**Product**
A man-portable autonomous underwater vehicle with a ducted propeller, steering fins and an exchangeable payload module.

**Who needs it and why**
- Survey teams working from small boats and shores, with no crane.
- We sell through dealers. They hold spares and do routine service with hand tools.

**Volume**
- 100 vehicles a year.

**Size and handling**
- No more than 25 kg ready to dive, so that one person can carry and launch it.
- No longer than 1.75 m, and within 500 mm by 500 mm across everything that sticks out.

**Performance**
- Working depth 300 m, in sea and fresh water.
- 3.5 m/s held, and 4 m/s for two minutes.
- 30 km at a survey speed of 2 m/s, with the payload running.
- Control of pitch, yaw and roll, with full fin travel at up to 5 m/s.

**Safety and surface**
- Floats level when the drive stops, in both waters.
- At the surface it takes a satellite fix, talks by radio and shows a light.
- A swimmer or deckhand can stop it by hand, at least 0.75 m from the propeller.

**Payload**
- Changed on a wet deck in two minutes, without exposing the vehicle's dry space.
- The first payload is given:
  - echo sounder, 58 mm across, on an M10 stem, looking ahead
  - modem electronics, 78 x 96 x 36 mm, with four M4 threads at 64 x 80 mm
  - modem transducer, 42 mm across and 24 mm high, standing clear of the hull
- It takes 12 V and Ethernet.

**Upkeep**
- Recharged and read out within five hours, with the hull closed.
- A broken fin is replaced on deck without disturbing a seal.

---

**What depth and weight leave me**

At 300 m the sea presses with 3 MPa. The vehicle must also float, so its mass and its volume are one decision. My first mass list comes to about 23 kg. A 114 mm hull displaces 10.2 l per metre, or 18 l at the full 1.75 m, so it sinks, even with a tube 3 kg lighter. A 200 mm hull has 1.7 times the frontal area of a 152.4 mm one, so its drag grows as much, and the battery with it. A 152.4 mm tube gives 18.2 l per metre and is a stock size.

For the wall I treat the tube as long, with no help from its ends. In 6061-T6, elastic collapse comes at E/(4(1−ν²))·(t/R)³. With 4 mm that is 3.0 MPa, no margin at all. With 5 mm it is 6.0 MPa. Real tube isn't round: at 0.4 mm out of round, with the softened weld zone aged, I estimate first yield at 4.6 MPa. That must be proved in a pressure pot.

Only what must stay dry goes behind this wall. Nose, cowls, cone, duct, fins and masts flood or are solid, so they carry water loads but no depth. I print them in tough resin; a hundred sets a year don't justify moulds for these shapes. The nose is 395 mm long, more than our printer's room, so its dome is bonded on.

**Closing the tube, and changing the payload**

Seal bores cut straight into the tube would need a lathe that takes all 878 mm of it, and ours doesn't. Short turned rings are bonded into its ends instead. Each seats on a shoulder that the sea presses home, with an O-ring behind the glue. The end pieces carry two O-rings of 3.53 mm cord in a 2.8 mm gland, a squeeze of 21%, and four radial M4 screws outboard of them.

One bulkhead shared by hull and payload would be lighter, but each change would open the dry hull to spray. So each side gets its own bulkhead, and the 36 mm between them floods. Hooked prongs interlock as the module is lowered, a right-angle wet-mate connector engages, and two M6 screws lock it. The bow bulkhead's 10 mm wall spans a 56 mm radius: 1.24 × 3 × (56/10)² = 117 MPa. Doubled at the connector's hole, that is still under the alloy's 276 MPa.

**Propulsion and energy**

I assume a drag coefficient of 0.6 on the hull's section, fins and masts included, and a propulsive efficiency of 0.62. At 2 m/s the drag is 22 N. With motor losses and about 25 W for electronics and payload, that draws some 116 W. Thirty kilometres take 4.2 hours, or 483 Wh. Thirty-six 3.5 Ah cells hold 454 Wh, which is too little. Forty-eight hold 605 Wh, as 12 in series and 4 in parallel.

The motor gives 2 N m continuously and 3 N m at peak. At 3,000 rpm, 2 N m is 630 W, good for about 4.1 m/s. At 3,500 rpm, 2.7 N m is 990 W and about 4.8 m/s. A 100 mm pitch suits both, with 18% slip. The 146 mm propeller runs with 2 mm to spare in the duct's throat. It is milled from 6061 and hard-anodised, with 4 mm root fillets.

A direct drive needs no gearbox. The stator is bonded into a housing that the sea cools. The front angular-contact bearing takes 200 N of thrust, 236 N of sea pressure on the 10 mm shaft and 120 N of spring preload. A face seal keeps the water out, with a lip seal behind it rated for the whole pressure.

**Three fins, because the mast has the fourth place**

Two side fins give pitch together and roll against each other; the rudder gives yaw. A top fin would add a fourth drive where the antenna mast wants to stand.

Hard over at 5 m/s I take 140 N of lift, 8 mm behind the pivot: 1.12 N m, or 1.3 N m with seal and bearing friction. A servo of 2 N m at stall, driving directly, would sit at 65% of stall. Through 24 and 36 teeth it sits at 43%, and the fin still turns at 260°/s unloaded. The geared fin is rated at 1.5 N m, with a peak of 2.8.

The 12 mm stainless shaft runs in two ball bearings 31.5 mm apart. Lift at a 140 mm radius puts 140 × 108/31.5 = 480 N on the outer one, against a static 1,460 N. The sea pushes the shaft inward with 113 mm² × 3 MPa = 340 N. The inner bearing may take 365 N, so this is tight: 3.2 MPa reaches it. A bearing with more axial capacity must be chosen before the pot goes higher.

The follower gear is a cup round the bearing cartridge, which puts its teeth between the bearings. All three servos sit in one printed ASA holder. Shims under its plate are peeled until a dial gauge shows 0.15 to 0.25 mm of backlash. Each fin is held by one screw into a bonded stainless spar, outside the seals.

**Inside, and how it goes together**

The tail housing is the base. Motor, seals, ports, mast and fin cartridges go into it first, then the servo module. Two rails and a deck with the electronics follow, and all of this can be tested on the bench before the tube slides over. The battery rides on a folded tray in slots of the rails and plugs itself in as it goes home. Two turn-buttons hold it, and a dealer draws it out through the bow.

The ports' cables run to the middle, clear of the gears. The bow's leads are clipped to the port rail. The payload socket's pigtail has a turn of slack, so the bulkhead can be drawn out and unplugged.

For the stop I want no wet contact and no hole in the hull. A magnet in a pull-out key holds two reed switches shut through the tube; pulling it cuts every rail. The handle's saddles are blind bosses welded on, for the same reason. With the whole weight at mid-span, the 25.4 mm wide bar sees 230 N × 395 mm/4 on a 267 mm³ section, or 85 MPa, against 6061-T6's 276. A bar half as wide would see 170 MPa, and that factor of 1.6 is too little for a jerk.

The vehicle balances 355 mm ahead of the tail seam without its payload, and at about 530 mm with it. The handle's straight part runs from 313 to 602 mm, so one hand finds either point; held at 292 mm, the loaded vehicle would leave about 60 N to a second hand under the nose. The bar stands 50 mm off the tube, since 29 mm is snug in gloves. A tracking pinger tied under so low a bar would leave only 13 mm, and a carrier could drop the vehicle. So the pinger is tied into a printed cradle, bonded to the tube behind the handle.

Five stainless weights of 153 g hang under the battery tray. All five suit the sea, and four come off for fresh water. They lie evenly about the centre of buoyancy, 527 mm ahead of the tail seam; with the handle and pinger where they are, I work out a trim within 1°. All five together fill the aft ten studs, so in the sea they can only be moved ahead. If the tank shows the nose heavy, the payload's ballast is thinned instead: it lies 555 mm ahead of the centre of buoyancy, so 8 g off it does as much as moving one weight by a stud.

**Check against the brief**

- Mass: met, at a nominal 22.8 kg, and about 23.6 kg with all weights, cables and potting, against 25.
- Size: met, at 1,557 mm long, 454 mm across the fins and 387 mm high, against 1,750, 500 and 500.
- Depth of 300 m: to be tested. The estimated margin to first yield is 1.5 in the tube, but only 276/233 = 1.2 at the bow bulkhead's connector hole; if the pot shows yield there, that wall must be thicker.
- 3.5 m/s held and 4 m/s for two minutes: to be tested; I expect 4.1 and 4.8, or 4.0 and 4.7 if the handle's broad legs add 9% to the drag.
- 30 km at 2 m/s: to be tested; 605 Wh at 116 W gives about 38 km. Those legs may add 2 N, which takes 124 W and leaves 35 km.
- Full fin travel at 5 m/s: to be tested, since the lift is assumed; I expect 1.3 N m against a rated 1.5.
- Pitch, yaw and roll: to be tested in the water.
- Floating level: to be tested in a tank; I expect 0.3 kg of spare buoyancy in either water.
- Light: met, with a strobe on the mast. Fix and radio: to be tested in a chop, since the antenna stands only about 90 mm above the hull, and less above the water: 0.3 kg lifts 0.3 l clear, and masts and handle alone hold about 0.4 l. If the fix fails, the mast must be taller.
- Hand stop: the distance is met, at 1.0 m ahead of the propeller against 0.75. Pulling the key in the water is to be tested.
- Payload: met for the given units, for 12 V (10 W of 36) and Ethernet, and for the closed hull. The two minutes are to be tested.
- Recharge and read-out: both go through one capped port in the tail. 605 Wh at 5 A and 43 V takes 2.8 hours plus the taper, so five hours should hold. How warm the power board gets in the closed hull is to be tested.
- Fin change without disturbing a seal: met, since its one screw lies outside the X-rings.
- Dealer service with hand tools: met for fins, propeller and battery pack, which need hexagon keys, a 10 mm spanner and a blade to start the bow's spigot.
- A hundred a year: not shown; the printing hours per set must be worked out.

Some weak spots stay open. The whole vehicle resting on one fin tip puts 230 × 195/31.5 = 1,424 N on the outer bearing, practically its static limit, so a deck cradle comes with each vehicle and holds the tube at least 120 mm up, clear of the rudder. That cradle is still to be drawn, and no vehicle may ship without it, since a jolt would pass the limit. The centre of gravity lies only about 5 mm under the centre of buoyancy, and the wide, high handle costs 0.4 mm of that, so below 1 m/s the propeller is held to 0.4 N m, or it would roll the hull. Taking four weights off for fresh water costs another 1.4 mm, so there the torque must be cut to about 0.27 N m.

design.py (build123d, millimetres) builds the pieces and their assembly, and ends with product, the parts list, where each made piece names the folder of its shop programs. Its other words: bodies: what moves as one, the first standing still; joins: how the copies of a body hold; joints: a tree, each at 0 in the pose drawn; couples: gears, screws, belts and cables; cables: drawn only; order: each copy with the way it comes from, and how far; show: about six seconds of the product at work; yearly: how many are made in a year; spec: the ratings, loads, sizes and flows of such a product; drives: what moves each axis; balances: it walks, flies, swims or balances. Part 1 of 5:

FILE: design.py
"""Man-portable autonomous underwater vehicle: three steering fins, a ducted propeller and an exchangeable payload module."""
import math

from build123d import *


# Tail pieces are drawn about the hull's axis: x to starboard, y up, z aft of the tail seam.
# Bow pieces have z ahead of the nose seam. Masts, handle and chassis have y ahead and z up from the axis.
# A clock angle runs from the top toward starboard.

COIL = {4: 4.9, 6: 7.3}  # outer threads of the wire inserts, 1.5 d long, for the screws that come out in the field
PITCH = {2.5: 0.45, 3: 0.5, 4: 0.7, COIL[4]: 0.7, 5: 0.8, 6: 1, COIL[6]: 1, 8: 1.25, 10: 1.5}
CLEARANCE = {2.5: 2.9, 3: 3.4, 4: 4.5, 5: 5.5, 6: 6.6}
INSERT_HOLE = 5.1  # knurled M4 inserts are bonded in, since resin does not melt; the mating piece bears on them
SINK = 0.2  # countersunk heads lie this far under a round skin

# ---- Hull
HULL_R = 76.2
AXIS_HEIGHT = 192
HULL_LENGTH = 920  # tail seam to nose seam
TUBE_WALL, TUBE_LEAD = 5, (1, 20)  # step and angle of the polished lead-in at each mouth, which starts 0.4 clear of the ring's O-ring
RING_FLANGE, RING_LENGTH = 18, 60  # bonded rings carry the seal bores, since no lathe here takes the tube
RING_GLUE, RING_NOSE, RING_TAPER = 0.5, (46, 0.5), (8, 2)  # the glue line takes up the drawn bore's scatter; the nose stands clear of the bore
RING_CORD, RING_GROOVE = 2.62, (40, 3.6, 2)  # start, width, gland; an AS568-160 O-ring centres the glue line and seals behind it
RING_PIN, RING_PIN_CLOCK, PRY_NOTCH, PRY_CLOCKS = (2, 10), 90, (12, 2), (90, 270)  # a dowel clocks each ring; a blade in the notches starts the spigot
BOW_FLANGE = 6
TUBE_LENGTH = HULL_LENGTH - 2 * RING_FLANGE - BOW_FLANGE

# ---- Hull joints: two O-rings of 3.53 mm cord (AS568-250, on the payload can -244) inboard of four radial screws
SEAL_R, SPIGOT_PLAY, SPIGOT_LENGTH = 67, 0.1, 38  # the play leaves room for the hard anodising
MOUTH_STEP, MOUTH_LENGTH, LEAD_IN = 1, 15, 3.7  # the mouth is wider, so that the rings pass the screw holes
HULL_CORD, GROOVE_DEPTH, GROOVE_WIDTH, GROOVES = 3.53, 2.8, 4.8, (22, 30)
JOINT_SCREW_DEPTH, JOINT_CLOCKS, JOINT_THREAD = 8, (45, 135, 225, 315), 7.2

# ---- Tail fairing
TAIL_SKIN = [(76.2, 0), (75.5, 25), (72.8, 45), (69.5, 60), (63, 80), (54.5, 100), (44.5, 120), (33, 139)]  # radius, station
SHELL_WALL = 3.2
COWL_END, CONE_END, SEAM_GAP = 84, 139, 0.4
SEAM_CLOCKS = (60, 180, 300)  # cowl seams and duct struts
COWL_SCREW_Z, COWL_SCREW_SEAT, COWL_BORE, COWL_THREAD = 39, 71, 6.6, 7
COWL_SCREW_CLOCKS = (54, 66, 158, 202, 294, 306)
COWL_SLOTS, COWL_SLOT_WIDTH = ((28, 46), (76, 94), (128, 146)), 1.6  # flood slots, from clock to clock; mirrored to port
COWL_SLOT_Z = 41
SHAFT_HOLE = 20
DUCT_SECTION = [(75, 194), (75, 150), (79.2, 124.4), (85, 124.6), (86.2, 136), (76.3, 194)]  # throat, then tangent arcs round the lip
STRUT_ENDS = [((57.7, 89), (47.2, 111)), ((82.5, 127), (80, 144))]  # root and tip: leading edge, trailing edge
STRUT_ROWS = [(0, 10), (0.16, 6.3), (0.76, 5.7), (1, 11)]  # share of the span, thickness; it flares into cone and ring
CONE_SCREW_CLOCKS, CONE_SCREW_SEAT, CONE_POST_D, CONE_THREAD = (45, 165, 285), 98, 11, 7.2
CONE_PILOT = [(36.2, 115), (45, 115), (41.5, 122), (36.2, 122)]
CONE_POST_LIMIT = [(57, 63), (57, 90), (53, 100), (43, 120)]  # the posts end inside the cone's wall
TUNNELS = {"data": (24, 18), "vacuum": (19, 13)}  # to the data port's cap and the vacuum valve: diameter, and the notch that opens it through the cone's rim
COWL_RELIEF = 19  # round cap and valve; the cowl's rim stays 1.9 thick over it

# ---- Fins: rows of radius, leading edge and trailing edge ahead of the tail seam, and thickness
FIN_Z, FIN_LIFT_Z = 24, 32  # the pivots lie aft of the seam, a little ahead of the lift
FIN_CLOCKS = {"starboard fin": 90, "port fin": 270, "rudder": 180}
FIN_RANGE = 25
FIN_ROOT_GAP = 1.5
FIN_ROWS = [(60, 13, -78, 17.5), (100, 11, -83, 15.5), (140, 4, -84, 12.5), (170, -6, -81, 9.5), (200, -22, -75, 6.5), (218, -38, -70, 4), (227, -53, -62, 1.8)]
RUDDER_ROWS = [(60, 13, -82, 17.5), (100, 10, -91, 15.5), (125, 3, -93, 13.5), (145, -6, -92, 11.5), (165, -20, -88, 8.5), (182, -38, -79, 5), (AXIS_HEIGHT, -56, -67, 2)]
FOIL_EDGE = 0.9  # trailing edges

# ---- Propeller and spinner
HUB_R, HUB_Z = 29, (141, 169)
BLADE_R, BLADE_Z, BLADE_PITCH, BLADES, BLADE_CLOCK = 73, 156, 100, 3, -25  # this pitch takes 2 N m at 3,000 rpm, and 1 kW at 3,500 rpm for a sprint at 4.8 m/s
BLADE_ROWS = [(20, 29, 6.5), (34, 27, 5.5), (48, 26, 4.4), (62, 25, 3.2), (74, 24, 2.2)]  # radius, half angle, thickness
SPINNER_SKIN = [(HUB_R, HUB_Z[1]), (30, 180), (28.8, 190), (25.5, 200), (21, 210), (15.3, 220), (9, 230), (1, 242)]
SPINNER_SCREW_R, SPINNER_SCREW_CLOCKS, SPINNER_SEAT_Z, SPINNER_BORE = 15.5, (93, 273), 201, 9
SPINNER_VENT_R, SPINNER_VENT_CLOCKS, SPINNER_VENT_D = 17.4, (-27, 23, 153, 203), 4
BLADE_FILLET = 4  # at 200 N and 2.7 N m the roots bear about 20 MPa
HUB_RECESS_R, HUB_FACE_Z = 25, 167
HUB_CORE, HUB_BOSS = (25.5, 161), (10, 150.5)  # radius and floor of the hollow round the seal; radius and face of the boss in it

# ---- Tail mast
MAST_SEAT, MAST_FLAT_Z, MAST_TOP, MAST_PLATE = 66, 4.5, 165, 2
MAST_FOOT, MAST_FOOT_ROUND = (26, -5, -73, 76), 6  # width, front, back, top
MAST_LUG, MAST_LUG_AT = (27, 12, 4), (-22, 75.5)  # a lug on each flank of the foot: over both, length, height; station and height
MAST_RECESS, MAST_RECESS_AT = (16, 4, 1.5), (-59, 81.5)  # in each flank of the root: length, height, floor from the middle; station and height
MAST_ROWS = [(70, -15, -68, 23), (79, -17, -72, 18.5), (90, -22, -77, 14.5), (104, -29, -83, 14), (126, -39, -90, 14), (147, -49, -96, 14), (157, -52, -102, 16), (164, -45, -120, 27)]
MAST_HEAD, MAST_HEAD_TAIL = (35, -35, -130, 192), (-85, 25)  # width, front, back, top; it narrows in arcs from this station to this width
MAST_HEAD_FALL, MAST_HEAD_LEDGE = (-70, 181), 180  # the top falls in an arc from this station to this height; the strobe stands on a ledge
MAST_SCREW_Z, MAST_SCREW_SEAT, MAST_THREAD = 10.5, 71, 6
STROBE_AT, STROBE_D, STROBE_HEIGHT = (6.5, -122), 11, 28
ANTENNA, ANTENNA_Y = (27, 50, 14), -66
COMPASS, COMPASS_AT = (14, 14, 4), (-6, -104)  # 150 mm or more from every drive and its leads

# ---- Handle
HANDLE_WIDTH, HANDLE_THICK, HANDLE_TOP = 25.4, 7.938, 134  # leaves 50 over the tube for a gloved hand
HANDLE_ENDS, HANDLE_END_HEIGHT, HANDLE_SLOPE = (250, 665), 80, 45  # the vehicle balances at 355 without its payload, and at 530 with it; the straight part spans both
HANDLE_BEND_R = 32  # on the middle line; the hard bar is bent cold
HANDLE_SCREW_AT, SADDLE_THREAD = 14, 9.4  # along each leg
SADDLE = (HANDLE_WIDTH, 15.875, 42)  # width, height, length
PINGER_Y, PINGER_LENGTH, PINGER_D, PINGER_CAP, TIE_AT, TIE = 140, 90, 16, (15, 18), (25, 78), (4.6, 1.2)
PINGER_CRADLE, PINGER_RISE = (12, 3), 13.5  # width, and web under the pinger; height of the pinger's axis over the tube

# ---- Stop key: a magnet on top of the hull, a metre ahead of the propeller, that is pulled out forward
STOP_Y, STOP_HEIGHT, STOP_MAGNET = 854, 83, (6, 20)  # 4 mT at the reed switches, which close at 1.5
STOP_BARREL, STOP_GROOVE, STOP_LOOP = (10, 31), (8, 23, 2), (28, 19, 4)  # groove: floor, start, width; loop: outside, inside, thickness
STOP_PLAY, STOP_DEPTH, STOP_WALL, STOP_FOOT = 0.2, 28, 2.5, 24
REED, REED_HEIGHT = (6, 32), 60  # its barrel is screwed into the front frame, in the dry

# ---- Nose
NOSE_LENGTH, NOSE_DOME, NOSE_GAP, GLUE_LINE = 395, 125, 0.3, 0.2
DOME_Z, DOME_LAP = NOSE_LENGTH - NOSE_DOME, 10  # the dome is bonded on, since the nose is longer than the printer's room
PLANE_Z = 95
PLANE_ROWS = [(73, 26, -26, 11), (110, 8, -40, 9.5), (150, -18, -56, 7.5), (183, -46, -72, 4.8), (198, -68, -79, 1.8)]
BOW_MAST_Z, BOW_MAST_TOP = 110, 165
BOW_MAST_ROWS = [(73, 32, -32, 26), (92, 26, -32, 26), (125, 18, -34, 25), (150, 13, -37, 25), (163, 12, -38, 30)]
BOW_HEAD = (60, 15, -41, 195)  # width, front, back, top
PAD_SEAT, PAD_WIDTH, PAD_BOSS_R, PAD_SCREW_TOP = 70, 34, 64, 74.6  # flats under the bow planes and the bow mast
PLANE_PAD, PLANE_SCREW_X, PLANE_PINS, PLANE_PIN_D = 76, 10.5, (-16, 16), 6
PLANE_PIN_HOLE, PLANE_PIN_SLOT = PLANE_PIN_D + 0.4, 8  # a hole locates the aft pin; a slot along the hull takes the other and sets the incidence
BOW_MAST_PAD, BOW_MAST_SCREW_Y = 108, 41
TRANSDUCER_D, TRANSDUCER_HEIGHT, TRANSDUCER_Y = 42, 24, -13
MAST_LEAD_Y, MAST_LEAD_D, MAST_LEAD_TURN = 10, 14, 35  # the transducer's plug passes the mast's bore and the hole under it, and its lead lies in a groove
NOSE_SCREW_Z, NOSE_THREAD, NOSE_RIB_Z, FLOOD_D, FLOOD_HOLES = 42, 8, (212, 258), 8, (80, 140, 200, 300)
NOSE_SLOT = (18, 28, 6)  # across the top, ahead of the seam: half angle, station, width
VENT_D, VENT_Z = 3, 200  # with the slot, it lets the air out as the nose floods

# ---- Tail housing
TAIL_SPIGOT, TAIL_BORE_R, TAIL_FLOOR = 60.5, 56, (52, 64)
TAIL_RELIEF = (60, -42, 29)  # radius, start, length; lightens the spigot between its screws
TAIL_SHOULDER, TAIL_R, TAIL_TAPER = (72, 4), 69, (46, 64.5)
FIN_SEAT, FIN_FLAT_Z = 65, (3, 45)
PORT_R, PORT_THREAD, PORT_STEM = 50, 10, 12  # M10 penetrators
PORT_CLOCKS = {"pressure": 18, "wet": 342, "data": 135, "vacuum": 200}
ANODE, ANODE_THREAD, ANODE_R, ANODE_CLOCKS = (18, 10), 7.2, 51, (90, 245)  # zinc, on each wet part of the hull that has bare threads
FACE_SCREW_R, FRAME_CLOCKS, FRAME_THREAD = 61, (45, 135, 225, 315), 8.5
PLATE_CLOCKS, PLATE_ARM, PLATE_THICK, PLATE_NOTCH, PLATE_THREAD = (0, 120, 240), 14, 6.35, 7.5, 6.6
MESH_SHIM = 0.5  # under each arm of the servo plate: peeled until a dial gauge shows 0.15 to 0.25 of backlash, and stuck to the notch with grease
STEM_Z, STEM_D, STEM_BORE, STEM_HEAD, STEM_ENDS, STEM_NUT = 34, 14, 5.5, (18, 3), (44, 81), 52

# ---- Fin drives: heights are radii from the hull's axis
# Hard over at 5 m/s and 300 m, a fin asks 1.3 N m: 1.12 for 140 N of lift, 0.15 for the X-rings and 0.02 for the bearings.
# The vehicle's whole weight on a fin's tip, 230 N, just takes the outer bearing to its static rating and the shaft to 220 MPa.
SHAFT_D, SHAFT_PLAY, SHAFT_ENDS = 12, 0.05, (16.5, 120)  # bright drawn bar
FIN_BEARING, FIN_BALL_D, FIN_BEARINGS_AT, JOURNAL_PLAY = (12, 24, 6), 3.2, (29, 60.5), 0.01  # 61901; hard over, the outer one carries 480 N of its static 1,460
SHAFT_COLLAR, SHAFT_WAIST = (14, 3), 11  # the inner collar hands the water's 340 N to the inner bearing, which may take 365
SHAFT_TIP_D, SHAFT_STEP = 8, (82, 106)  # it tapers as the fin does, and so leads into the X-rings
SHAFT_FLATS, SHAFT_FLAT_LENGTH, FIN_SCREW_AT = 6, 10, 115
SPAR_AF, SPAR_LENGTH, SPAR_THREAD = 6.35, 20, 11.5
SPAR_ROOM = 0.6  # for glue behind the spar, which cures screwed to the flat of a waxed shaft
CARTRIDGE_D, CARTRIDGE_SLEEVE = 29, (27.5, 26, 52)  # the sleeve reaches into the follower, to set the bearings far apart
CARTRIDGE_FLANGE, CARTRIDGE_FLATS, CARTRIDGE_STEP = (45, 2.5), 41, (28, 69)
CARTRIDGE_NECK_D, CARTRIDGE_NECK_BORE, CARTRIDGE_TOP = 19, 12.2, 75
CARTRIDGE_SCREW_X, CARTRIDGE_THREAD = 18.5, 6.5
COAT_PLAY = 0.16  # on the diameter of cartridges, motor housing and mast stem; hard anodising takes up to 0.08 of it
SMALL_CORD, SMALL_GROOVE = 1.5, (1.15, 2, 4)  # depth, width, below the seat
X_CORD, X_GLAND, GLANDS = 1.78, (15.1, 2.15), (68, 71.4)  # gland: floor, width
SHOULDER_BORE = 21  # under the outer ring
BORE_RING = (25.2, 1.3, 1.2)  # spiral retaining ring: groove's floor, its width, thickness
MODULE, DRIVE_TEETH, FOLLOWER_TEETH, BACKLASH = 1.25, 24, 36, 0.09  # off each gear
GEAR_AT, GEAR_WIDTH, FOLLOWER_CUP, FOLLOWER_HUB = 43, 6, (33, 29, 17.5, 19.5), (18, 26.5)  # cup: outside, bore, floor, underside
CROSS_SCREW_AT, CROSS_SEAT = GEAR_AT - (FOLLOWER_CUP[3] + FOLLOWER_HUB[1]) / 2, 8.2
GEAR_CENTRES = MODULE * (DRIVE_TEETH + FOLLOWER_TEETH) / 2
SERVO_Z, SERVO_TOP = FIN_Z - GEAR_CENTRES, 40
SERVO_CASE, SERVO_BACK = (20, 41, 26), -10.5  # low-profile standard servo: holes 48 x 10, 25-tooth spline
SERVO_TABS, SERVO_HOLES = (55, 6.5, 9), [(x, y) for x in (-5, 5) for y in (-14, 34)]
SPLINE_D, SPLINE_TOP, SERVO_HUB, GEAR_SCREW_R = 5.9, 6, (8, 22, 4), 8
SERVO_LEAD_R, LEAD_SLOT, LEAD_HOLE, HARNESS_HOLE = 18, 4.6, 7, 16  # a servo drops in with its lead and plug on
PLATE_RELIEF, PHASE_NOTCH = 2, 13  # the plate's ways are wider than the holder's, so that the leads bear only on plastic
HOLDER_Z, HOLDER_ARM, HOLDER_FLANGE = (PLATE_NOTCH - MESH_SHIM - TAIL_SPIGOT, 6), 26, (30.5, 4, 6.5)  # flange: radius, under the nuts, whole
NOTCH_FLOOR = PLATE_NOTCH - TAIL_SPIGOT
HOLDER_SCREWS = ((0, 23), (135, 25), (225, 25))  # clock, radius

# ---- Propeller drive
MOTOR_SPIGOT_R, MOTOR_SHOULDER, MOTOR_R, MOTOR_END, MOTOR_BOSS = 38, (41, 68), 36, 124, (16, 138)
MOTOR_CORD, MOTOR_GROOVE, MOTOR_GROOVES = 2, (1.55, 2.7), (54.2, 58.8)
STATOR_R, STATOR_BORE_R, STACK_Z, END_TURNS = 30, 17.5, (65, 101), 7
BEARING, BALL_D, BEARING_Z, WAVE_SPRING = (10, 30, 9), 5.5, (42, 110), 2  # 7200 angular-contact pair, face to face
SEAL_SEAT, SEAL_BORE, SEAL_Z = 21, 11, (129, 134, 148)  # 10 mm face seal: cup's floor, running face, back
SEAT_RING = (10.5, 20.9, 2)  # bore, outside, thickness; it bridges the lip seal's bore and backs the whole seat, at 3.3 MPa
SEAL_RUBBER, SEAL_SQUEEZE = 1.5, 0.3  # its cup and bellows
LIP_SEAL, LIP_SEAL_Z = (16, 4), 122.5  # a second seal for the whole pressure, with grease between the two
SHAFT_PASSAGE = 10.3  # backs the lip seal's heel to within 0.16 of the shaft
DRIVE_D, ROTOR_SEAT_D, ROTOR_COLLAR = 10, 13, (17, 3)
ROTOR_LAND = 12  # the rotor slides over a pilot, and is pressed only on this length next to the collar
DRIVE_ENDS, DRIVE_SHOULDER, CLIP_GROOVE = (41, 178), 163, (8, 1.1)  # groove for DIN 6799 8
DRIVE_THREAD, DRIVE_THREAD_Z, DRIVE_LEAD = 6, 166, (0.5, 2)  # the shoulder has a 14 degree lead-in for the seals
DRIVE_PIN, DRIVE_PIN_Z, HUB_SEAT_D = (4, 20), 154, 9.9  # the seat leaves room for the anodising that insulates the hub from the shaft
SHIELD_R, SHIELD_Z, SHIELD_BOSS, SHIELD_PILOT = 46.5, 48.5, (19, 38), 3
SHIELD_RELIEF_R, SHIELD_RELIEF = 44.5, 1  # its rim stands clear of the ports' stems, so that their heads seat on their O-rings
SHIELD_SCREW_R, SHIELD_CLOCKS, SHIELD_THREAD = 43, (0, 120, 240), 6
MOTOR_SCREW_R, MOTOR_CLOCKS = 33.5, (30, 90, 150, 210, 270, 330)
PHASE_WAY, PHASE_BUSH = (48, 24.5), 9  # clock and radius of the motor's leads

# ---- Chassis
FRAME_R, FRAME_THICK, FRONT_FRAME_THICK = 66.5, 4.76, 9.525
RAIL, RAIL_LENGTH, RAIL_X, RAIL_TOP = (12.7, 15.875), 793, 41.5, -20  # inner face and top
RAIL_Y = TAIL_SPIGOT + FRAME_THICK
RAIL_SLOT, RAIL_SLOT_Z = (2, 4), -23.5
RAIL_SCREW, RAIL_THREAD, RAIL_HOLE_X, RAIL_HOLES = (50, -24.5), 12.5, 50.2, (24, 264)  # the screw sits high, 11 mm over the rail's heel
RAIL_PIN, RAIL_PIN_AT, RAIL_PIN_DEPTH = (3, 10), (47.5, -32), 5.5
RAIL_POCKET, RAIL_LAND = (11.113, 6.5), 12  # width and depth of the pockets that lighten it; it stays whole round its screws
BOW_OF_CHASSIS = RAIL_Y + RAIL_LENGTH + FRONT_FRAME_THICK
SHEET, SHEET_BEND = 1.52, 1.6
TRAY_LENGTH, TRAY_HALF, TRAY_BOTTOM, TRAY_REACH = 520, 38, -52.5, 45
TRAY_TONGUE, TONGUE_HOLE = (30, 28), 20  # a finger draws the pack out by it
TRAY_Y = BOW_OF_CHASSIS - TRAY_LENGTH
LATCH, LATCH_AT = (20, 12), (47, -12)  # two turn-buttons: reach and width; turned up, they clear the pack
DECK_THICK, DECK_BEND, DECK_Y, DECK_WIDTH, DECK_LIP = 2.28, 2.5, 74, 116, (78, -52)
DECK_WINDOW_RIM = 11  # inside each board's outline
# Trim weights hang under the battery tray, and come out with it. With all five the vehicle floats level by 0.3 kg in the sea;
# the first four lie evenly about the centre of buoyancy, and come off for fresh water. A move to the next stud trims about 2 degrees;
# all five together can only move ahead, so a heavy nose is cured by taking 8 g off the payload's ballast for each such step.
WEIGHT, WEIGHT_BORE = (38.1, 58, 9.525), (13, 6.5)  # 153 g each; the nuts are sunk
STUD, STUD_Y, STUD_PITCH, STUDS, WEIGHT_STUDS = (4, 10), 392, 30, 16, (0, 2, 6, 8, 4)  # the aft stud of each weight
FRAME_WINDOW = (68, -28, 21)  # width, bottom, top
LIMBER = (8, -52.5)  # the tail drains onto the aft leak probe
HARNESS_SOCKET, HARNESS_AT, HARNESS_EAR = (11, 18, 16), (-45.5, 17), (16, 8, 2.5)  # the bow harness ends beside the pack; ear: reach, width, thickness
HARNESS_PLUG, HARNESS_DEPTH, HARNESS_ROOM = (8.4, 15, 18), 10, 3  # the plug is on the payload socket's pigtail; the leak probe's lead passes over the socket

# ---- Battery: 12S4P in two modules
CELL_D, CELL_LENGTH, CELL_PITCH, CELL_COLUMNS, CELL_ROWS = 18.4, 65.2, 20, 12, 2  # flat-top 18650
HOLDER_THICK, HOLDER_RIM, HOLDER_SCREW_Y, HOLDER_PILOT = 9, (2, 3), 60, 7  # rim at the ends and the sides; the pilots stop short of the cells
MODULE_LENGTH, MODULE_HEIGHT = CELL_COLUMNS * CELL_PITCH + 2 * HOLDER_RIM[0], CELL_ROWS * CELL_PITCH + 2 * HOLDER_RIM[1]
MODULE_Y = (BOW_OF_CHASSIS - 1.5 * MODULE_LENGTH - 4, BOW_OF_CHASSIS - MODULE_LENGTH / 2)
MODULE_Z = TRAY_BOTTOM + SHEET + MODULE_HEIGHT / 2
STRIP_THICK, STRIP_GAP, STRIP_TAB = 0.3, 4, (12, 14)
HOLDER_LIP, COVER_ROOM, COVER_WALL = (0.6, 11), 1.4, 1.2  # lips hold each cell at both ends, and keep the strips off its rim; covers close the strips in
DIMPLE_D, STRIP_SLIT, STRIP_CORNERS = 7.5, (6.5, 1), (4, 2)  # floor of the dimples that reach through the lips, and its slit; corner radii of strip and tab
MODULE_HALF = CELL_LENGTH / 2 + HOLDER_LIP[0]
DRAWER_Z, DRAWER_BODY, DRAWER_NOSE, DRAWER_FLANGE, DRAWER_SCREW_X = -36, (27, 13), (22, 9, 11), (46, 16), 18.5  # the pack plugs itself in as it slides home
DRAWER_LENGTHS, DECK_BUSH, DECK_BUSH_AT = (16, 22), (12, 10), (34, 288)  # of plug and socket; the bush leads the socket's cables up
DECK_SLOT = 4.6  # in deck and bush, for one lead at a time

# ---- Electronics
BOARD_THICK, STANDOFF, STANDOFF_HOLE = 1.6, 10, 4.2
BOARD_Z = RAIL_TOP + STANDOFF
POWER_BOARD, POWER_Y = (90, 96), 156
NAV_BOARD, NAV_Y = (90, 56), 238
BOARD_HOLE_IN = 4.5
POWER_SOCKETS = {"battery": (34, 31), "motor": (34, -31), "converter": (19, -34), "charge": (20, 42), "stop": (6, 43), "logic": (-24, 43), "payload": (-6, 43)}
NAV_SOCKETS = {"port fin": (-29, -22), "wet": (-18, -22), "rudder": (-7, -22), "pressure": (6, -22), "starboard fin": (18.5, -22), "throttle": (30.5, -22),
               "leak": (-40, -13), "bow leak": (-9, 22), "logic": (-40, 4), "computer": (-24, 22), "converter": (20, 22)}
XT60_PITCH, FUSE_AT = 7.2, (23.5, 15)
CONVERTER, CONVERTER_Y, CONVERTER_HOLES = (56, 26, 15), 311, 66  # under the computer
COMPUTER, COMPUTER_Y, COMPUTER_HOLES = (56, 85), 316.5, [(x, y) for x in (-24.5, 24.5) for y in (-39, 19)]  # its jacks face ahead, over the pack
JACKS, JACK_DEPTH = {"Ethernet": (18, 16, 13.5), "spare": (-1, 13, 15.5), "USB": (-19, 13, 15.5)}, 19  # place, width, height
COMPUTER_POST, RADIO_RISE = 20, 25  # room for the converter, and for a crimp housing on the header
LEAK_PROBE, PROBE_BOTTOM, PROBE_Y, PROBE_PLUG, PROBE_PLUG_AT = (8, 18, 3), -65.8, 840, (6, 16, 4), (-58, 6)  # one at each end of the bilge: 0.15 l wets them
CONTROLLER, CONTROLLER_Z, CONTROLLER_HOLES = (52, 28, 18), 39, 62
BMS = (65, 132, 9)
CLIP_BORE, CLIP_THICK, CLIP_WIDTH, CLIP_REACH = 6.4, 1, 9.5, 8.7  # P-clips hold the bow's leads on the port rail
CLIP_HOLE = 110  # from the rail's end; ahead of this clip the leads rise to the front frame

# ---- Payload module
MODULE_GAP, PRONG_X, PRONG_ROOT, HOOK, PRONG_PLAY = 36, (42, 56), -30, 6, 0.2
PAYLOAD_HOOK = HOOK - 0.3  # its tips stand clear, so that the prongs bear only on the faces that the lock screws clamp
LOCK_SCREW_Z, LOCK_THREAD = 27, 11
CONNECTOR_Y, CONNECTOR_HOLE = -17, 16.2  # M16 x 1.5 wet-mate connectors
CONNECTOR_FLANGE, CONNECTOR_FLOAT = (30, 24, 6), 0.4  # diameter, flats, height; the pin floats further than hooks and cheeks let the module move
HOOK_CHAMFER, GUIDE_THICK, GUIDE_BACK = 1.5, 5, -37
CHEEK, CHEEK_TAPER = (10, 17), (4, 10)  # width and height; the taper catches 4 mm to either side, before the connector's halves meet
BOW_ANODE, CAN_ANODE = 60, 52  # radii, over the spigots' walls
BOW_WALL, BOW_ROOM = 10, (56, 20, 60)  # room's radius under the screws, its depth, radius under the seals
CAN_R, CAN_WALL, CAN_SEAL_R, CAN_LENGTH, CAN_THREAD = 63.5, 6.35, 57.5, 230, 6.4
CAN_END_WALL, CAN_ROOM_R, PAYLOAD_FLANGE, CAP_FLANGE = 9, 47.5, (72.8, 12), 6
CAN_Z = MODULE_GAP + PAYLOAD_FLANGE[1]
CAP_Z = CAN_Z + CAN_LENGTH + CAP_FLANGE
CAP_PORT_R, WET_PLUG = 38, (13, 28)
PAYLOAD_SCREW_R, PAYLOAD_SCREW_CLOCKS, PAYLOAD_THREAD = 51.5, (135, 225), 6
PAYLOAD_TRAY, PAYLOAD_FLOOR, PAYLOAD_EAR = (107, 146), -16, -41.5
PAYLOAD_SHEET, PAYLOAD_BEND = 3.04, 4  # on its back, the tray's ear alone carries modem and ballast
PAYLOAD_BOX, PAYLOAD_BOX_Z, PAYLOAD_BOX_HOLES = (78, 96, 36), 76, (64, 80)
BALLAST = (76.2, 96, 9.525)  # trims the light survey payload
SONAR_D = 58


# ---------------------------------------------------------------- places and sketches
UP = (Align.CENTER, Align.CENTER, Align.MIN)
DOWN = (Align.CENTER, Align.CENTER, Align.MAX)
FLIP = Rot(180, 0, 0)


def clock(angle, r):
    return r * math.sin(math.radians(angle)), r * math.cos(math.radians(angle))


def axial(angle, r, z):
    return Pos(*clock(angle, r), z)


def radial(angle, r, z=0):
    """A place on the hull at a clock angle: its Z points outward, its Y against the hull's z."""
    return Rot(0, 0, -angle) * Pos(0, r, z) * Rot(-90, 0, 0)


def bow_pad(angle, r, z):
    """A place on the nose: Z outward, Y ahead."""
    return radial(angle, r, z) * Rot(0, 0, 180)


def corners(width, length):
    return [(x * width / 2, y * length / 2) for x in (-1, 1) for y in (-1, 1)]


def board_holes(size):
    return corners(size[0] - 2 * BOARD_HOLE_IN, size[1] - 2 * BOARD_HOLE_IN)


def half_section(points):
    """A turned outline of (radius, z), to revolve about Z."""
    return Face(Wire.make_polygon([(r, 0, z) for r, z in points]))


def curved_section(points, *ends):
    """A smooth line of (radius, z), closed by straight lines through further points."""
    with BuildSketch(Plane.XZ) as section:
        with BuildLine():
            Spline(*points)
            Polyline(points[-1], *ends, points[0])
        make_face()
    return section.sketch


def inset(points, wall):
    """The line that lies a wall's thickness inside a skin."""
    inner = []
    for k, (r, z) in enumerate(points):
        (r0, z0), (r1, z1) = points[max(k - 1, 0)], points[min(k + 1, len(points) - 1)]
        inner.append((r - wall * math.hypot(1, (r1 - r0) / (z1 - z0)), z))
    return inner


def foil(height, lead, trail, thick):
    """A symmetrical four-digit foil across Z, with its nose toward +Y."""
    shares, sides = [(k / 6) ** 2 for k in range(7)], []
    half = lambda s: 5 * (thick - 0.3 * FOIL_EDGE) * (0.2969 * math.sqrt(s) - 0.126 * s - 0.3516 * s**2 + 0.2843 * s**3 - 0.1036 * s**4) + s * FOIL_EDGE / 2
    for way in (1, -1):
        points = [Vector(way * half(s), lead + (trail - lead) * s, height) for s in shares]
        sides.append(Edge.make_spline(points, [Vector(points[1].X, 0, 0), points[-1] - points[-2]], parameters=list(range(len(points))), scale=False))
    return Face(Wire([sides[0], Edge.make_line(sides[0] @ 1, sides[1] @ 1), sides[1]]))


def foils(rows, ahead=0):
    return [foil(height, lead + ahead, trail + ahead, thick) for height, lead, trail, thick in rows]


def blade_section(radius, half_angle, thick):
    """A lens with rounded edges round the right-handed helix, cut flat at this distance from the axis."""
    reach, faces, nose = radius * math.tan(math.radians(half_angle)), [], 0.6 * FOIL_EDGE
    for way in (1, -1):
        points = []
        for s in (-1, -0.5, 0, 0.5, 1):
            x = way * s * reach
            slope = math.atan(BLADE_PITCH / (2 * math.pi) * radius / (radius**2 + x**2))
            off = way * (FOIL_EDGE + (thick - FOIL_EDGE) * (1 - s * s)) / 2
            points.append((x + off * math.sin(slope), radius, BLADE_Z - BLADE_PITCH * math.atan2(x, radius) / (2 * math.pi) + off * math.cos(slope)))
        faces.append(Edge.make_spline(points, parameters=list(range(len(points)))))
    edges = [Edge.make_bezier(a @ 1, a @ 1 + (a % 1) * nose, b @ 0 - (b % 0) * nose, b @ 0) for a, b in (faces, faces[::-1])]
    return Face(Wire([faces[0], edges[0], faces[1], edges[1]]))


def wedge(start, end, gap=0.0, z=0):
    """The sector between two clock angles, less half a gap at each side."""
    middle = (start + end) / 2
    shift = Vector(*clock(middle, gap / 2 / math.sin(math.radians(end - middle))), z)
    return Face(Wire.make_polygon([shift + Vector(p) for p in ((0, 0), clock(end, 200), clock(middle, 200), clock(start, 200))]))


def pad_outline(length, grow=0.0):
    """The pointed flat under a bow plane or the bow mast."""
    x, tip = PAD_WIDTH / 2 + grow, length / 2 + grow * math.sqrt(2)
    return Face(Wire.make_polygon([(0, -tip), (x, x - tip), (x, tip - x), (0, tip), (-x, tip - x), (-x, x - tip)]))


def flatted(d, flats, play=0.0, z=0, turn=0):
    """A round with two flats that lie along x."""
    with BuildSketch(Plane.XY.offset(z)) as outline:
        Circle(d / 2 + play)
        Rectangle(2 * d, flats + 2 * play, rotation=turn, mode=Mode.INTERSECT)
    return outline.sketch


def gear_outline(teeth):
    """Involute teeth of 20 degrees, the first on +X."""
    pitch_r = MODULE * teeth / 2
    base_r, tip_r, root_r = pitch_r * math.cos(math.radians(20)), pitch_r + MODULE, pitch_r - 1.25 * MODULE
    involute = lambda r: math.sqrt(max(r / base_r, 1) ** 2 - 1) - math.acos(min(base_r / r, 1))
    half = lambda r: (math.pi * MODULE / 2 - BACKLASH) / (2 * pitch_r) + involute(pitch_r) - involute(r)
    at = lambda r, a: (r * math.cos(a), r * math.sin(a), 0)
    radii, step, edges = [root_r + (tip_r - root_r) * k / 5 for k in range(6)], 2 * math.pi / teeth, []
    for k in range(teeth):
        a = k * step
        edges += [Edge.make_spline([at(r, a - half(r)) for r in radii]),
                  Edge.make_three_point_arc(at(tip_r, a - half(tip_r)), at(tip_r, a), at(tip_r, a + half(tip_r))),
                  Edge.make_spline([at(r, a + half(r)) for r in radii[::-1]]),
                  Edge.make_three_point_arc(at(root_r, a + half(root_r)), at(root_r, a + step / 2), at(root_r, a + step - half(root_r)))]
    return Face(Wire(edges))


def spline_outline():
    """The servo's 25-tooth output spline."""
    return Face(Wire.make_polygon([clock(-7.2 * k, SPLINE_D / 2 - 0.25 * (k % 2)) for k in range(50)]))


def folded_section(points, thick, radius, plane):
    """The section of a bent sheet, from the corners of its middle line."""
    with BuildSketch(plane) as section:
        with BuildLine():
            FilletPolyline(*points, radius=radius + thick / 2)
            offset(amount=thick / 2, side=Side.BOTH, kind=Kind.ARC)
        make_face()
        for end, inner in ((points[0], points[1]), (points[-1], points[-2])):
            way = (Vector(end) - Vector(inner)).normalized()
            with Locations(Vector(end) + way * thick):
                Rectangle(2 * thick, 2 * thick, rotation=math.degrees(math.atan2(way.Y, way.X)), mode=Mode.SUBTRACT)
    return section.sketch


def countersunk(d, depth):
    """Clearance hole and countersink for an ISO 10642 screw whose top lies at z = 0."""
    head, hole = 1.12 * d, CLEARANCE[d] / 2
    return half_section([(0, 1), (head + 1, 1), (hole, hole - head), (hole, -depth), (0, -depth)])


def blind(d, depth):
    """A tapped hole from z = 0 down: the thread at its major diameter, the tap drill beyond it, and the drill's point."""
    core, run_out = round(d - PITCH[d], 1), 2 * PITCH[d]
    return half_section([(0, 0.5), (d / 2, 0.5), (d / 2, -depth), (core / 2, -depth), (core / 2, -depth - run_out), (0, -depth - run_out - 0.3 * core)])


def pin_hole(d, depth):
    """A drilled hole from z = 0 down, with the drill's point."""
    return half_section([(0, 0), (d / 2, 0), (d / 2, -depth), (0, -depth - 0.3 * d)])


def drill(section, places):
    """Takes a turned hole out of the piece in work at each place."""
    with Locations(*places):
        add(Solid.revolve(section, 360, Axis.Z), mode=Mode.SUBTRACT)


def bore(d, depth, places):
    """Takes a plain hole out of the piece in work at each place, from z = 0 down."""
    with Locations(*places):
        Cylinder(d / 2, depth, align=DOWN, mode=Mode.SUBTRACT)


def groove(top_r, floor_r, start, width):
    return [(top_r, start), (floor_r, start), (floor_r, start + width), (top_r, start + width)]


def spigot(seal_r, length, shoulder):
    """A sealing spigot's outline, from its tip up to the shoulder at z = shoulder."""
    r = seal_r - SPIGOT_PLAY
    points = [(r - 0.8, -length), (r, 2 - length)]
    for depth in GROOVES[::-1]:
        points += groove(r, seal_r - GROOVE_DEPTH, -depth - GROOVE_WIDTH, GROOVE_WIDTH)
    points += [(r, -MOUTH_LENGTH + 0.5), (r + MOUTH_STEP, -MOUTH_LENGTH + 1.5), (r + MOUTH_STEP, 0)]
    return [(x, z + shoulder) for x, z in points]


def mouth(seal_r):
    """A seal bore's outline, from its face at z = 0 inward, with the 15 degree lead-in."""
    wide = seal_r + MOUTH_STEP
    return [(wide + 0.6, 0), (wide, 0.6), (wide, MOUTH_LENGTH), (seal_r, MOUTH_LENGTH + LEAD_IN)]


def joint_places(r, z):
    return [radial(angle, r, z) for angle in JOINT_CLOCKS]


# ---------------------------------------------------------------- hull
TUBE_BORE_R, TUBE_LEAD_LENGTH = HULL_R - TUBE_WALL, TUBE_LEAD[0] / math.tan(math.radians(TUBE_LEAD[1]))
RING_PIN_AT = axial(RING_PIN_CLOCK, (HULL_R + TUBE_BORE_R + TUBE_LEAD[0]) / 2, 0)
TUBE_PINS = [RING_PIN_AT * FLIP, Pos(0, 0, TUBE_LENGTH) * RING_PIN_AT]


def make_hull_tube():
    with BuildPart() as tube:
        with BuildSketch():
            Circle(HULL_R)
            Circle(TUBE_BORE_R, mode=Mode.SUBTRACT)
        extrude(amount=TUBE_LENGTH)
        drill(half_section([(0, 0), (TUBE_BORE_R + TUBE_LEAD[0], 0), (TUBE_BORE_R, -TUBE_LEAD_LENGTH), (0, -TUBE_LEAD_LENGTH)]), [FLIP, Pos(0, 0, TUBE_LENGTH)])
        drill(pin_hole(RING_PIN[0] + 0.1, RING_PIN[1] / 2 + 1), TUBE_PINS)
    return tube.part


RING_GLUE_R = TUBE_BORE_R - RING_GLUE
RING_NOSE_R = RING_GLUE_R - RING_NOSE[1]
RING_OUTSIDE = ([(HULL_R - 0.3, 0), (HULL_R, 0.3), (HULL_R, RING_FLANGE), (RING_GLUE_R, RING_FLANGE)]
                + groove(RING_GLUE_R, TUBE_BORE_R - RING_GROOVE[2], *RING_GROOVE[:2])
                + [(RING_GLUE_R, RING_NOSE[0]), (RING_NOSE_R, RING_NOSE[0] + 1), (RING_NOSE_R, RING_LENGTH - 0.5), (RING_NOSE_R - 0.4, RING_LENGTH)])
RING_INSIDE = mouth(SEAL_R) + [(SEAL_R, RING_LENGTH - RING_TAPER[0]), (SEAL_R + RING_TAPER[1], RING_LENGTH)]


def make_joint_ring():
    """Its taper lifts the chassis, which sags 1.6 mm without the pack, into the bore."""
    with BuildPart() as ring:
        revolve(half_section(RING_OUTSIDE + RING_INSIDE[::-1]), Axis.Z)
        drill(countersunk(4, 10), joint_places(HULL_R - SINK, JOINT_SCREW_DEPTH))
        drill(pin_hole(RING_PIN[0] + 0.1, RING_PIN[1] / 2), [Pos(0, 0, RING_FLANGE) * RING_PIN_AT])
        with Locations(*[Rot(0, 0, -angle) * Pos(0, HULL_R) for angle in PRY_CLOCKS]):
            Box(PRY_NOTCH[0], 20, PRY_NOTCH[1], align=UP, mode=Mode.SUBTRACT)
    return ring.part


def make_stop_key():
    """Z runs ahead from its tip. The magnet is potted in it, and an O-ring holds it in by friction."""
    (d, length), (floor, start, width), (outside, inside, thick) = STOP_BARREL, STOP_GROOVE, STOP_LOOP
    with BuildPart() as key:
        revolve(half_section([(0, 0), (d / 2 - 0.6, 0), (d / 2, 1), *groove(d / 2, floor / 2, start, width), (d / 2, length), (0, length)]), Axis.Z)
        with BuildSketch(Plane.XZ):
            with Locations((0, length + outside / 2 - 2)):
                Circle(outside / 2)
                Circle(inside / 2, mode=Mode.SUBTRACT)
        extrude(amount=thick / 2, both=True)
        bore(STOP_MAGNET[0] + 0.2, STOP_MAGNET[1] + 0.5, [FLIP])
    return key.part


def make_key_holder():
    """Bonded to the tube, so that nothing passes through the pressure hull; drawn as the key is, with -y outward."""
    bore_r = STOP_BARREL[0] / 2 + STOP_PLAY
    with BuildPart() as holder:
        with BuildSketch(Plane.XY.offset(-STOP_WALL)):
            Circle(bore_r + STOP_WALL)
            flank = clock(105, bore_r + STOP_WALL)
            Polygon(flank, (STOP_FOOT / 2, STOP_FOOT / 2), (-STOP_FOOT / 2, STOP_FOOT / 2), (-flank[0], flank[1]), align=None)
        extrude(amount=STOP_DEPTH + STOP_WALL)
        fillet(holder.edges().group_by(Axis.Z)[0].filter_by(lambda edge: edge.center().Y < STOP_FOOT / 2 - 1), 1.5)
        with Locations((0, STOP_HEIGHT)):
            Cylinder(HULL_R, 4 * STOP_DEPTH, mode=Mode.SUBTRACT)
        drill(seal_bore(2 * bore_r, STOP_DEPTH), [Pos(0, 0, STOP_DEPTH)])
        bore(4, STOP_WALL, [Pos()])
    return holder.part


HANDLE_MIDDLE = HANDLE_TOP - HANDLE_THICK / 2
HANDLE_RUN = (HANDLE_MIDDLE - HANDLE_END_HEIGHT) / math.tan(math.radians(HANDLE_SLOPE))
HANDLE_SPAN = HANDLE_ENDS[1] - HANDLE_ENDS[0]
HANDLE_LEGS = [Rot(0, 0, turn) * Pos(0, -HANDLE_SPAN / 2, HANDLE_END_HEIGHT) * Rot(HANDLE_SLOPE, 0, 0) for turn in (0, 180)]  # Y up each leg, Z out of it
HANDLE_SCREWS = [leg * Pos(0, HANDLE_SCREW_AT, HANDLE_THICK / 2) for leg in HANDLE_LEGS]
SADDLE_RISE = HANDLE_END_HEIGHT - HULL_R - HANDLE_THICK / 2 * math.cos(math.radians(HANDLE_SLOPE))
SADDLE_TOE = HANDLE_THICK / 2 * math.sin(math.radians(HANDLE_SLOPE)) - SADDLE_RISE / math.tan(math.radians(HANDLE_SLOPE))
SADDLE_AT = Pos(0, -HANDLE_SPAN / 2 + SADDLE_TOE + SADDLE[2] / 2, HULL_R)
SADDLE_SCREW = SADDLE_AT.inverse() * HANDLE_SCREWS[0] * Pos(0, 0, -HANDLE_THICK)


def make_handle():
    end = HANDLE_SPAN / 2
    line = [(-end, HANDLE_END_HEIGHT), (HANDLE_RUN - end, HANDLE_MIDDLE), (end - HANDLE_RUN, HANDLE_MIDDLE), (end, HANDLE_END_HEIGHT)]
    with BuildPart() as handle:
        extrude(folded_section(line, HANDLE_THICK, HANDLE_BEND_R - HANDLE_THICK / 2, Plane.YZ), HANDLE_WIDTH / 2, both=True)
        drill(countersunk(5, HANDLE_THICK + 1), HANDLE_SCREWS)
    return handle.part


def make_handle_saddle():
    """A blind boss, TIG-welded to the tube, so that no screw enters the pressure hull."""
    width, height, length = SADDLE
    with BuildPart() as saddle:
        with BuildSketch(Plane.YZ):
            Trapezoid(length, height, HANDLE_SLOPE, align=(Align.CENTER, Align.MIN))
        extrude(amount=width / 2, both=True)
        drill(blind(5, SADDLE_THREAD), [SADDLE_SCREW])
    return saddle.part


def make_pinger_cradle():
    """Bonded to the tube, with a web that the ties pass under; drawn about the pinger's axis, with y ahead."""
    width, web = PINGER_CRADLE
    with BuildPart() as cradle:
        with Locations((0, sum(TIE_AT) / 2, 0)):
            Box(width, TIE_AT[1] - TIE_AT[0] + 13, PINGER_RISE + 1, align=DOWN)
        Cylinder(PINGER_D / 2, 4 * PINGER_LENGTH, rotation=(90, 0, 0), mode=Mode.SUBTRACT)
        with Locations((0, 0, -HULL_R - PINGER_RISE)):
            Cylinder(HULL_R, 4 * PINGER_LENGTH, rotation=(90, 0, 0), mode=Mode.SUBTRACT)
        with Locations(*[(0, y, -PINGER_D / 2 - web) for y in TIE_AT]):
            Box(2 * width, TIE[0] + 1, PINGER_RISE, align=DOWN, mode=Mode.SUBTRACT)
    return cradle.part


# ---------------------------------------------------------------- tail housing and propeller drive
TAIL_OUTSIDE = spigot(SEAL_R, TAIL_SPIGOT, 0) + [(TAIL_SHOULDER[0], 0), TAIL_SHOULDER, (TAIL_R, TAIL_SHOULDER[1]), (TAIL_R, TAIL_TAPER[0]), (TAIL_TAPER[1], TAIL_FLOOR[1])]
TAIL_INSIDE = [(TAIL_BORE_R + 0.8, -TAIL_SPIGOT), (TAIL_BORE_R, 0.8 - TAIL_SPIGOT), (TAIL_BORE_R, TAIL_FLOOR[0]), (MOTOR_SPIGOT_R, TAIL_FLOOR[0]),
               (MOTOR_SPIGOT_R, TAIL_FLOOR[1] - 1.8), (MOTOR_SPIGOT_R + 0.7, TAIL_FLOOR[1])]
TAIL_RECESS = groove(TAIL_BORE_R, *TAIL_RELIEF)
SPIGOT_R = SEAL_R + MOUTH_STEP - SPIGOT_PLAY
TAIL_ANODES = [axial(angle, ANODE_R, TAIL_FLOOR[1]) for angle in ANODE_CLOCKS]
BORE_LEAD = 0.8  # lead-in of the radial seal bores


def seal_bore(d, depth):
    return half_section([(0, 0), (d / 2 + BORE_LEAD * math.tan(math.radians(30)), 0), (d / 2, -BORE_LEAD), (d / 2, -depth), (0, -depth)])

def make_tail_housing():
    seats = [radial(angle, FIN_SEAT, FIN_Z) for angle in FIN_CLOCKS.values()]
    with BuildPart() as housing:
        revolve(half_section(TAIL_OUTSIDE + (TAIL_INSIDE[:2] + TAIL_RECESS + TAIL_INSIDE[2:])[::-1]), Axis.Z)
        # flats, bores and screws of the fin cartridges and the mast
        with Locations(*[radial(angle, FIN_SEAT, sum(FIN_FLAT_Z) / 2) for angle in FIN_CLOCKS.values()]):
            Box(TAIL_R, FIN_FLAT_Z[1] - FIN_FLAT_Z[0], 10, align=UP, mode=Mode.SUBTRACT)
        with Locations(radial(0, MAST_SEAT, MAST_FLAT_Z)):
            Box(60, TAIL_FLOOR[1], 10, align=(Align.CENTER, Align.MAX, Align.MIN), mode=Mode.SUBTRACT)
        drill(seal_bore(CARTRIDGE_D, 14), seats)
        drill(blind(3, CARTRIDGE_THREAD), [seat * Pos(way * CARTRIDGE_SCREW_X, 0) for seat in seats for way in (-1, 1)])
        drill(seal_bore(STEM_D, 14), [radial(0, MAST_SEAT, STEM_Z)])
        drill(blind(3, MAST_THREAD), [radial(0, MAST_SEAT, MAST_SCREW_Z)])
        # radial screws of the hull joint and the cowls
        drill(blind(COIL[4], JOINT_THREAD), joint_places(SPIGOT_R, -JOINT_SCREW_DEPTH))
        drill(blind(3, COWL_THREAD), [radial(angle, TAIL_R, COWL_SCREW_Z) for angle in COWL_SCREW_CLOCKS])
        # floor: ports, duct screws, anodes and end shield screws
        bore(PORT_THREAD, TAIL_FLOOR[1] - TAIL_FLOOR[0], [axial(angle, PORT_R, TAIL_FLOOR[1]) for angle in PORT_CLOCKS.values()])
        drill(blind(4, CONE_THREAD), [axial(angle, PORT_R, TAIL_FLOOR[1]) for angle in CONE_SCREW_CLOCKS])
        drill(blind(4, ANODE_THREAD), TAIL_ANODES)
        drill(blind(3, SHIELD_THREAD), [axial(angle, SHIELD_SCREW_R, TAIL_FLOOR[0]) * FLIP for angle in SHIELD_CLOCKS])
        # front face: notches that key the servo plate, and the chassis screws
        with Locations(*[Rot(0, 0, -angle) * Pos(0, FACE_SCREW_R, -TAIL_SPIGOT) for angle in PLATE_CLOCKS]):
            Box(PLATE_ARM + 0.4, 20, PLATE_NOTCH, align=UP, mode=Mode.SUBTRACT)
        drill(blind(3, PLATE_THREAD), [axial(angle, FACE_SCREW_R, NOTCH_FLOOR) * FLIP for angle in PLATE_CLOCKS])
        drill(blind(4, FRAME_THREAD), [axial(angle, FACE_SCREW_R, -TAIL_SPIGOT) * FLIP for angle in FRAME_CLOCKS])
    return housing.part


MOTOR_FIT_R = MOTOR_SPIGOT_R - COAT_PLAY / 2
SPRING_FLOOR = BEARING_Z[1] + BEARING[2] + WAVE_SPRING
MOTOR_OUTSIDE = ([(MOTOR_FIT_R - 0.6, TAIL_FLOOR[0]), (MOTOR_FIT_R, TAIL_FLOOR[0] + 0.8)]
                 + [p for z in MOTOR_GROOVES for p in groove(MOTOR_FIT_R, MOTOR_SPIGOT_R - MOTOR_GROOVE[0], z, MOTOR_GROOVE[1])]
                 + [(MOTOR_FIT_R, TAIL_FLOOR[1]), (MOTOR_SHOULDER[0], TAIL_FLOOR[1]), MOTOR_SHOULDER, (MOTOR_R, MOTOR_SHOULDER[1]), (MOTOR_R, MOTOR_END - 1),
                    (MOTOR_R - 1, MOTOR_END), (MOTOR_BOSS[0], MOTOR_END), (MOTOR_BOSS[0], MOTOR_BOSS[1] - 0.5), (MOTOR_BOSS[0] - 0.5, MOTOR_BOSS[1])])
MOTOR_ROOM = [(STATOR_R + 0.6, TAIL_FLOOR[0]), (STATOR_R, TAIL_FLOOR[0] + 0.6), (STATOR_R, STACK_Z[1]), (STATOR_R - 1.2, STACK_Z[1]), (STATOR_R - 1.2, BEARING_Z[1] - 1),
              (BEARING[1] / 2 + 0.6, BEARING_Z[1] - 1), (BEARING[1] / 2, BEARING_Z[1] - 0.4), (BEARING[1] / 2, SPRING_FLOOR), (SHAFT_PASSAGE / 2, SPRING_FLOOR)]
SEAT_RING_Z = SEAL_Z[0] - SEAT_RING[2]
MOTOR_SEAL_ROOM = [(SHAFT_PASSAGE / 2, LIP_SEAL_Z), (LIP_SEAL[0] / 2, LIP_SEAL_Z), (LIP_SEAL[0] / 2, SEAT_RING_Z - 0.5), (LIP_SEAL[0] / 2 + 0.3, SEAT_RING_Z),
                   (SEAL_SEAT / 2, SEAT_RING_Z), (SEAL_SEAT / 2, MOTOR_BOSS[1] - 1.5), (SEAL_SEAT / 2 + 0.6, MOTOR_BOSS[1])]


def make_motor_housing():
    """The stator is bonded in this wall, which the sea washes."""
    with BuildPart() as housing:
        revolve(half_section(MOTOR_OUTSIDE + (MOTOR_ROOM + MOTOR_SEAL_ROOM)[::-1]), Axis.Z)
        drill(blind(3, SHIELD_THREAD), [axial(angle, MOTOR_SCREW_R, TAIL_FLOOR[0]) * FLIP for angle in MOTOR_CLOCKS])
    return housing.part


def make_seat_ring():
    bore_d, outside_d, thick = SEAT_RING
    with BuildPart() as backing:
        Cylinder(outside_d / 2, thick, align=UP)
        bore(bore_d, thick, [FLIP])
    return backing.part


SHIELD_END = TAIL_FLOOR[0] + SHIELD_PILOT
SHIELD_OUTSIDE = [(SHIELD_BOSS[0] - 0.5, SHIELD_BOSS[1]), (SHIELD_BOSS[0], SHIELD_BOSS[1] + 0.5), (SHIELD_BOSS[0], SHIELD_Z), (SHIELD_R, SHIELD_Z),
                  (SHIELD_R, TAIL_FLOOR[0] - SHIELD_RELIEF), (SHIELD_RELIEF_R, TAIL_FLOOR[0] - SHIELD_RELIEF), (SHIELD_RELIEF_R, TAIL_FLOOR[0]),
                  (STATOR_R - 0.02, TAIL_FLOOR[0]), (STATOR_R - 0.02, SHIELD_END - 0.5), (STATOR_R - 0.52, SHIELD_END)]
SHIELD_INSIDE = [(11.5, SHIELD_BOSS[1]), (11.5, BEARING_Z[0]), (BEARING[1] / 2, BEARING_Z[0]), (BEARING[1] / 2, SHIELD_END - 0.6), (BEARING[1] / 2 + 0.6, SHIELD_END)]
SHIELD_HOLES = [clock(a, SHIELD_SCREW_R) for a in SHIELD_CLOCKS] + [clock(a, MOTOR_SCREW_R) for a in MOTOR_CLOCKS]


def make_end_shield():
    """Carries the front bearing, and with it the propeller's thrust."""
    with BuildPart() as shield:
        revolve(half_section(SHIELD_OUTSIDE + SHIELD_INSIDE[::-1]), Axis.Z)
        bore(CLEARANCE[3], TAIL_FLOOR[0] - SHIELD_Z, [Pos(x, y, TAIL_FLOOR[0]) for x, y in SHIELD_HOLES])
        bore(PHASE_BUSH, SHIELD_END - SHIELD_Z, [axial(*PHASE_WAY, SHIELD_END)])
    return shield.part


JOURNAL_R, ROTOR_SEAT_R, STUB_R = DRIVE_D / 2 + 0.004, ROTOR_SEAT_D / 2 + 0.015, DRIVE_D / 2 - 0.01
ROTOR_PILOT_R, ROTOR_LAND_Z = ROTOR_SEAT_D / 2 - 0.005, STACK_Z[1] - ROTOR_LAND
FRONT_SHOULDER, REAR_JOURNAL_END = BEARING_Z[0] + BEARING[2], BEARING_Z[1] + BEARING[2] + 1
ROTOR_LEAD_IN = [(ROTOR_PILOT_R, ROTOR_LAND_Z - 1), (ROTOR_SEAT_R, ROTOR_LAND_Z)]
DRIVE_OUTSIDE = ([(JOURNAL_R - 0.5, DRIVE_ENDS[0]), (JOURNAL_R, DRIVE_ENDS[0] + 0.5), (JOURNAL_R, FRONT_SHOULDER), (ROTOR_PILOT_R - 0.3, FRONT_SHOULDER), (ROTOR_PILOT_R, FRONT_SHOULDER + 1),
                  *ROTOR_LEAD_IN, (ROTOR_SEAT_R, STACK_Z[1]), (ROTOR_COLLAR[0] / 2, STACK_Z[1]), (ROTOR_COLLAR[0] / 2, STACK_Z[1] + ROTOR_COLLAR[1]), (ROTOR_SEAT_R, STACK_Z[1] + ROTOR_COLLAR[1]),
                  (ROTOR_SEAT_R, BEARING_Z[1]), (JOURNAL_R, BEARING_Z[1]), (JOURNAL_R, REAR_JOURNAL_END), (STUB_R, REAR_JOURNAL_END + 1)]
                 + groove(STUB_R, CLIP_GROOVE[0] / 2, SEAL_Z[2], CLIP_GROOVE[1])
                 + [(STUB_R, HUB_BOSS[1] - 1), (HUB_SEAT_D / 2, HUB_BOSS[1]), (HUB_SEAT_D / 2, DRIVE_SHOULDER - DRIVE_LEAD[1]),
                    (HUB_SEAT_D / 2 - DRIVE_LEAD[0], DRIVE_SHOULDER), (DRIVE_THREAD / 2, DRIVE_SHOULDER),
                    (DRIVE_THREAD / 2, DRIVE_ENDS[1] - 0.6), (DRIVE_THREAD / 2 - 0.6, DRIVE_ENDS[1])])


def make_drive_shaft():
    with BuildPart() as shaft:
        revolve(half_section([(0, DRIVE_ENDS[0]), *DRIVE_OUTSIDE, (0, DRIVE_ENDS[1])]), Axis.Z)
        bore(DRIVE_PIN[0] - 0.02, DRIVE_D + 2, [radial(90, DRIVE_D / 2 + 1, DRIVE_PIN_Z)])
    return shaft.part


HUB_BORE_R, HUB_HOLE_R = DRIVE_D / 2 + 0.01, DRIVE_THREAD / 2 + 0.1
HUB_INSIDE = [(HUB_CORE[0], HUB_Z[0]), (HUB_CORE[0], HUB_BOSS[1]), (HUB_BORE_R + 0.5, HUB_BOSS[1]), (HUB_BORE_R, HUB_BOSS[1] + 0.5), (HUB_BORE_R, DRIVE_SHOULDER), (HUB_HOLE_R, DRIVE_SHOULDER)]
HUB_RECESS = [(HUB_RECESS_R, HUB_Z[1]), (HUB_RECESS_R, HUB_FACE_Z), (HUB_HOLE_R, HUB_FACE_Z)]
HUB_SLOT = (DRIVE_PIN[0] + 0.1, DRIVE_PIN_Z + DRIVE_PIN[0] / 2 + 0.3)  # width, floor
HUB_SCREWS = [axial(angle, SPINNER_SCREW_R, HUB_FACE_Z) for angle in SPINNER_SCREW_CLOCKS]


def make_propeller():
    """The nut clamps its hub on the shaft's shoulder, and the pin drives it."""
    with BuildPart() as blade:
        loft([blade_section(*row) for row in BLADE_ROWS])
        Cylinder(BLADE_R, 2 * HUB_Z[1], align=UP, mode=Mode.INTERSECT)
    with BuildPart() as propeller:
        with Locations((0, 0, HUB_Z[0])):
            Cylinder(HUB_R, HUB_Z[1] - HUB_Z[0], align=UP, rotation=(0, 0, 55))
        with Locations(*[Rot(0, 0, -BLADE_CLOCK - k * 360 / BLADES) for k in range(BLADES)]):
            add(blade.part)
        roots = propeller.faces().filter_by(GeomType.CYLINDER).sort_by(SortBy.AREA)[-1].inner_wires()
        fillet([edge for root in roots for edge in root.edges()], BLADE_FILLET)
        # hollow, bore, the pin's slot, and the spinner's recess and threads
        revolve(half_section([(0, HUB_Z[0]), *HUB_INSIDE, *HUB_RECESS[::-1], (0, HUB_Z[1])]), Axis.Z, mode=Mode.SUBTRACT)
        revolve(half_section(groove(HUB_BOSS[0], HUB_CORE[0], HUB_BOSS[1], HUB_CORE[1] - HUB_BOSS[1])), Axis.Z, mode=Mode.SUBTRACT)
        with Locations((0, 0, HUB_BOSS[1])):
            Box(HUB_R, HUB_SLOT[0], HUB_SLOT[1] - HUB_BOSS[1], align=UP, mode=Mode.SUBTRACT)
        bore(4, HUB_FACE_Z - HUB_CORE[1], HUB_SCREWS)
    return propeller.part
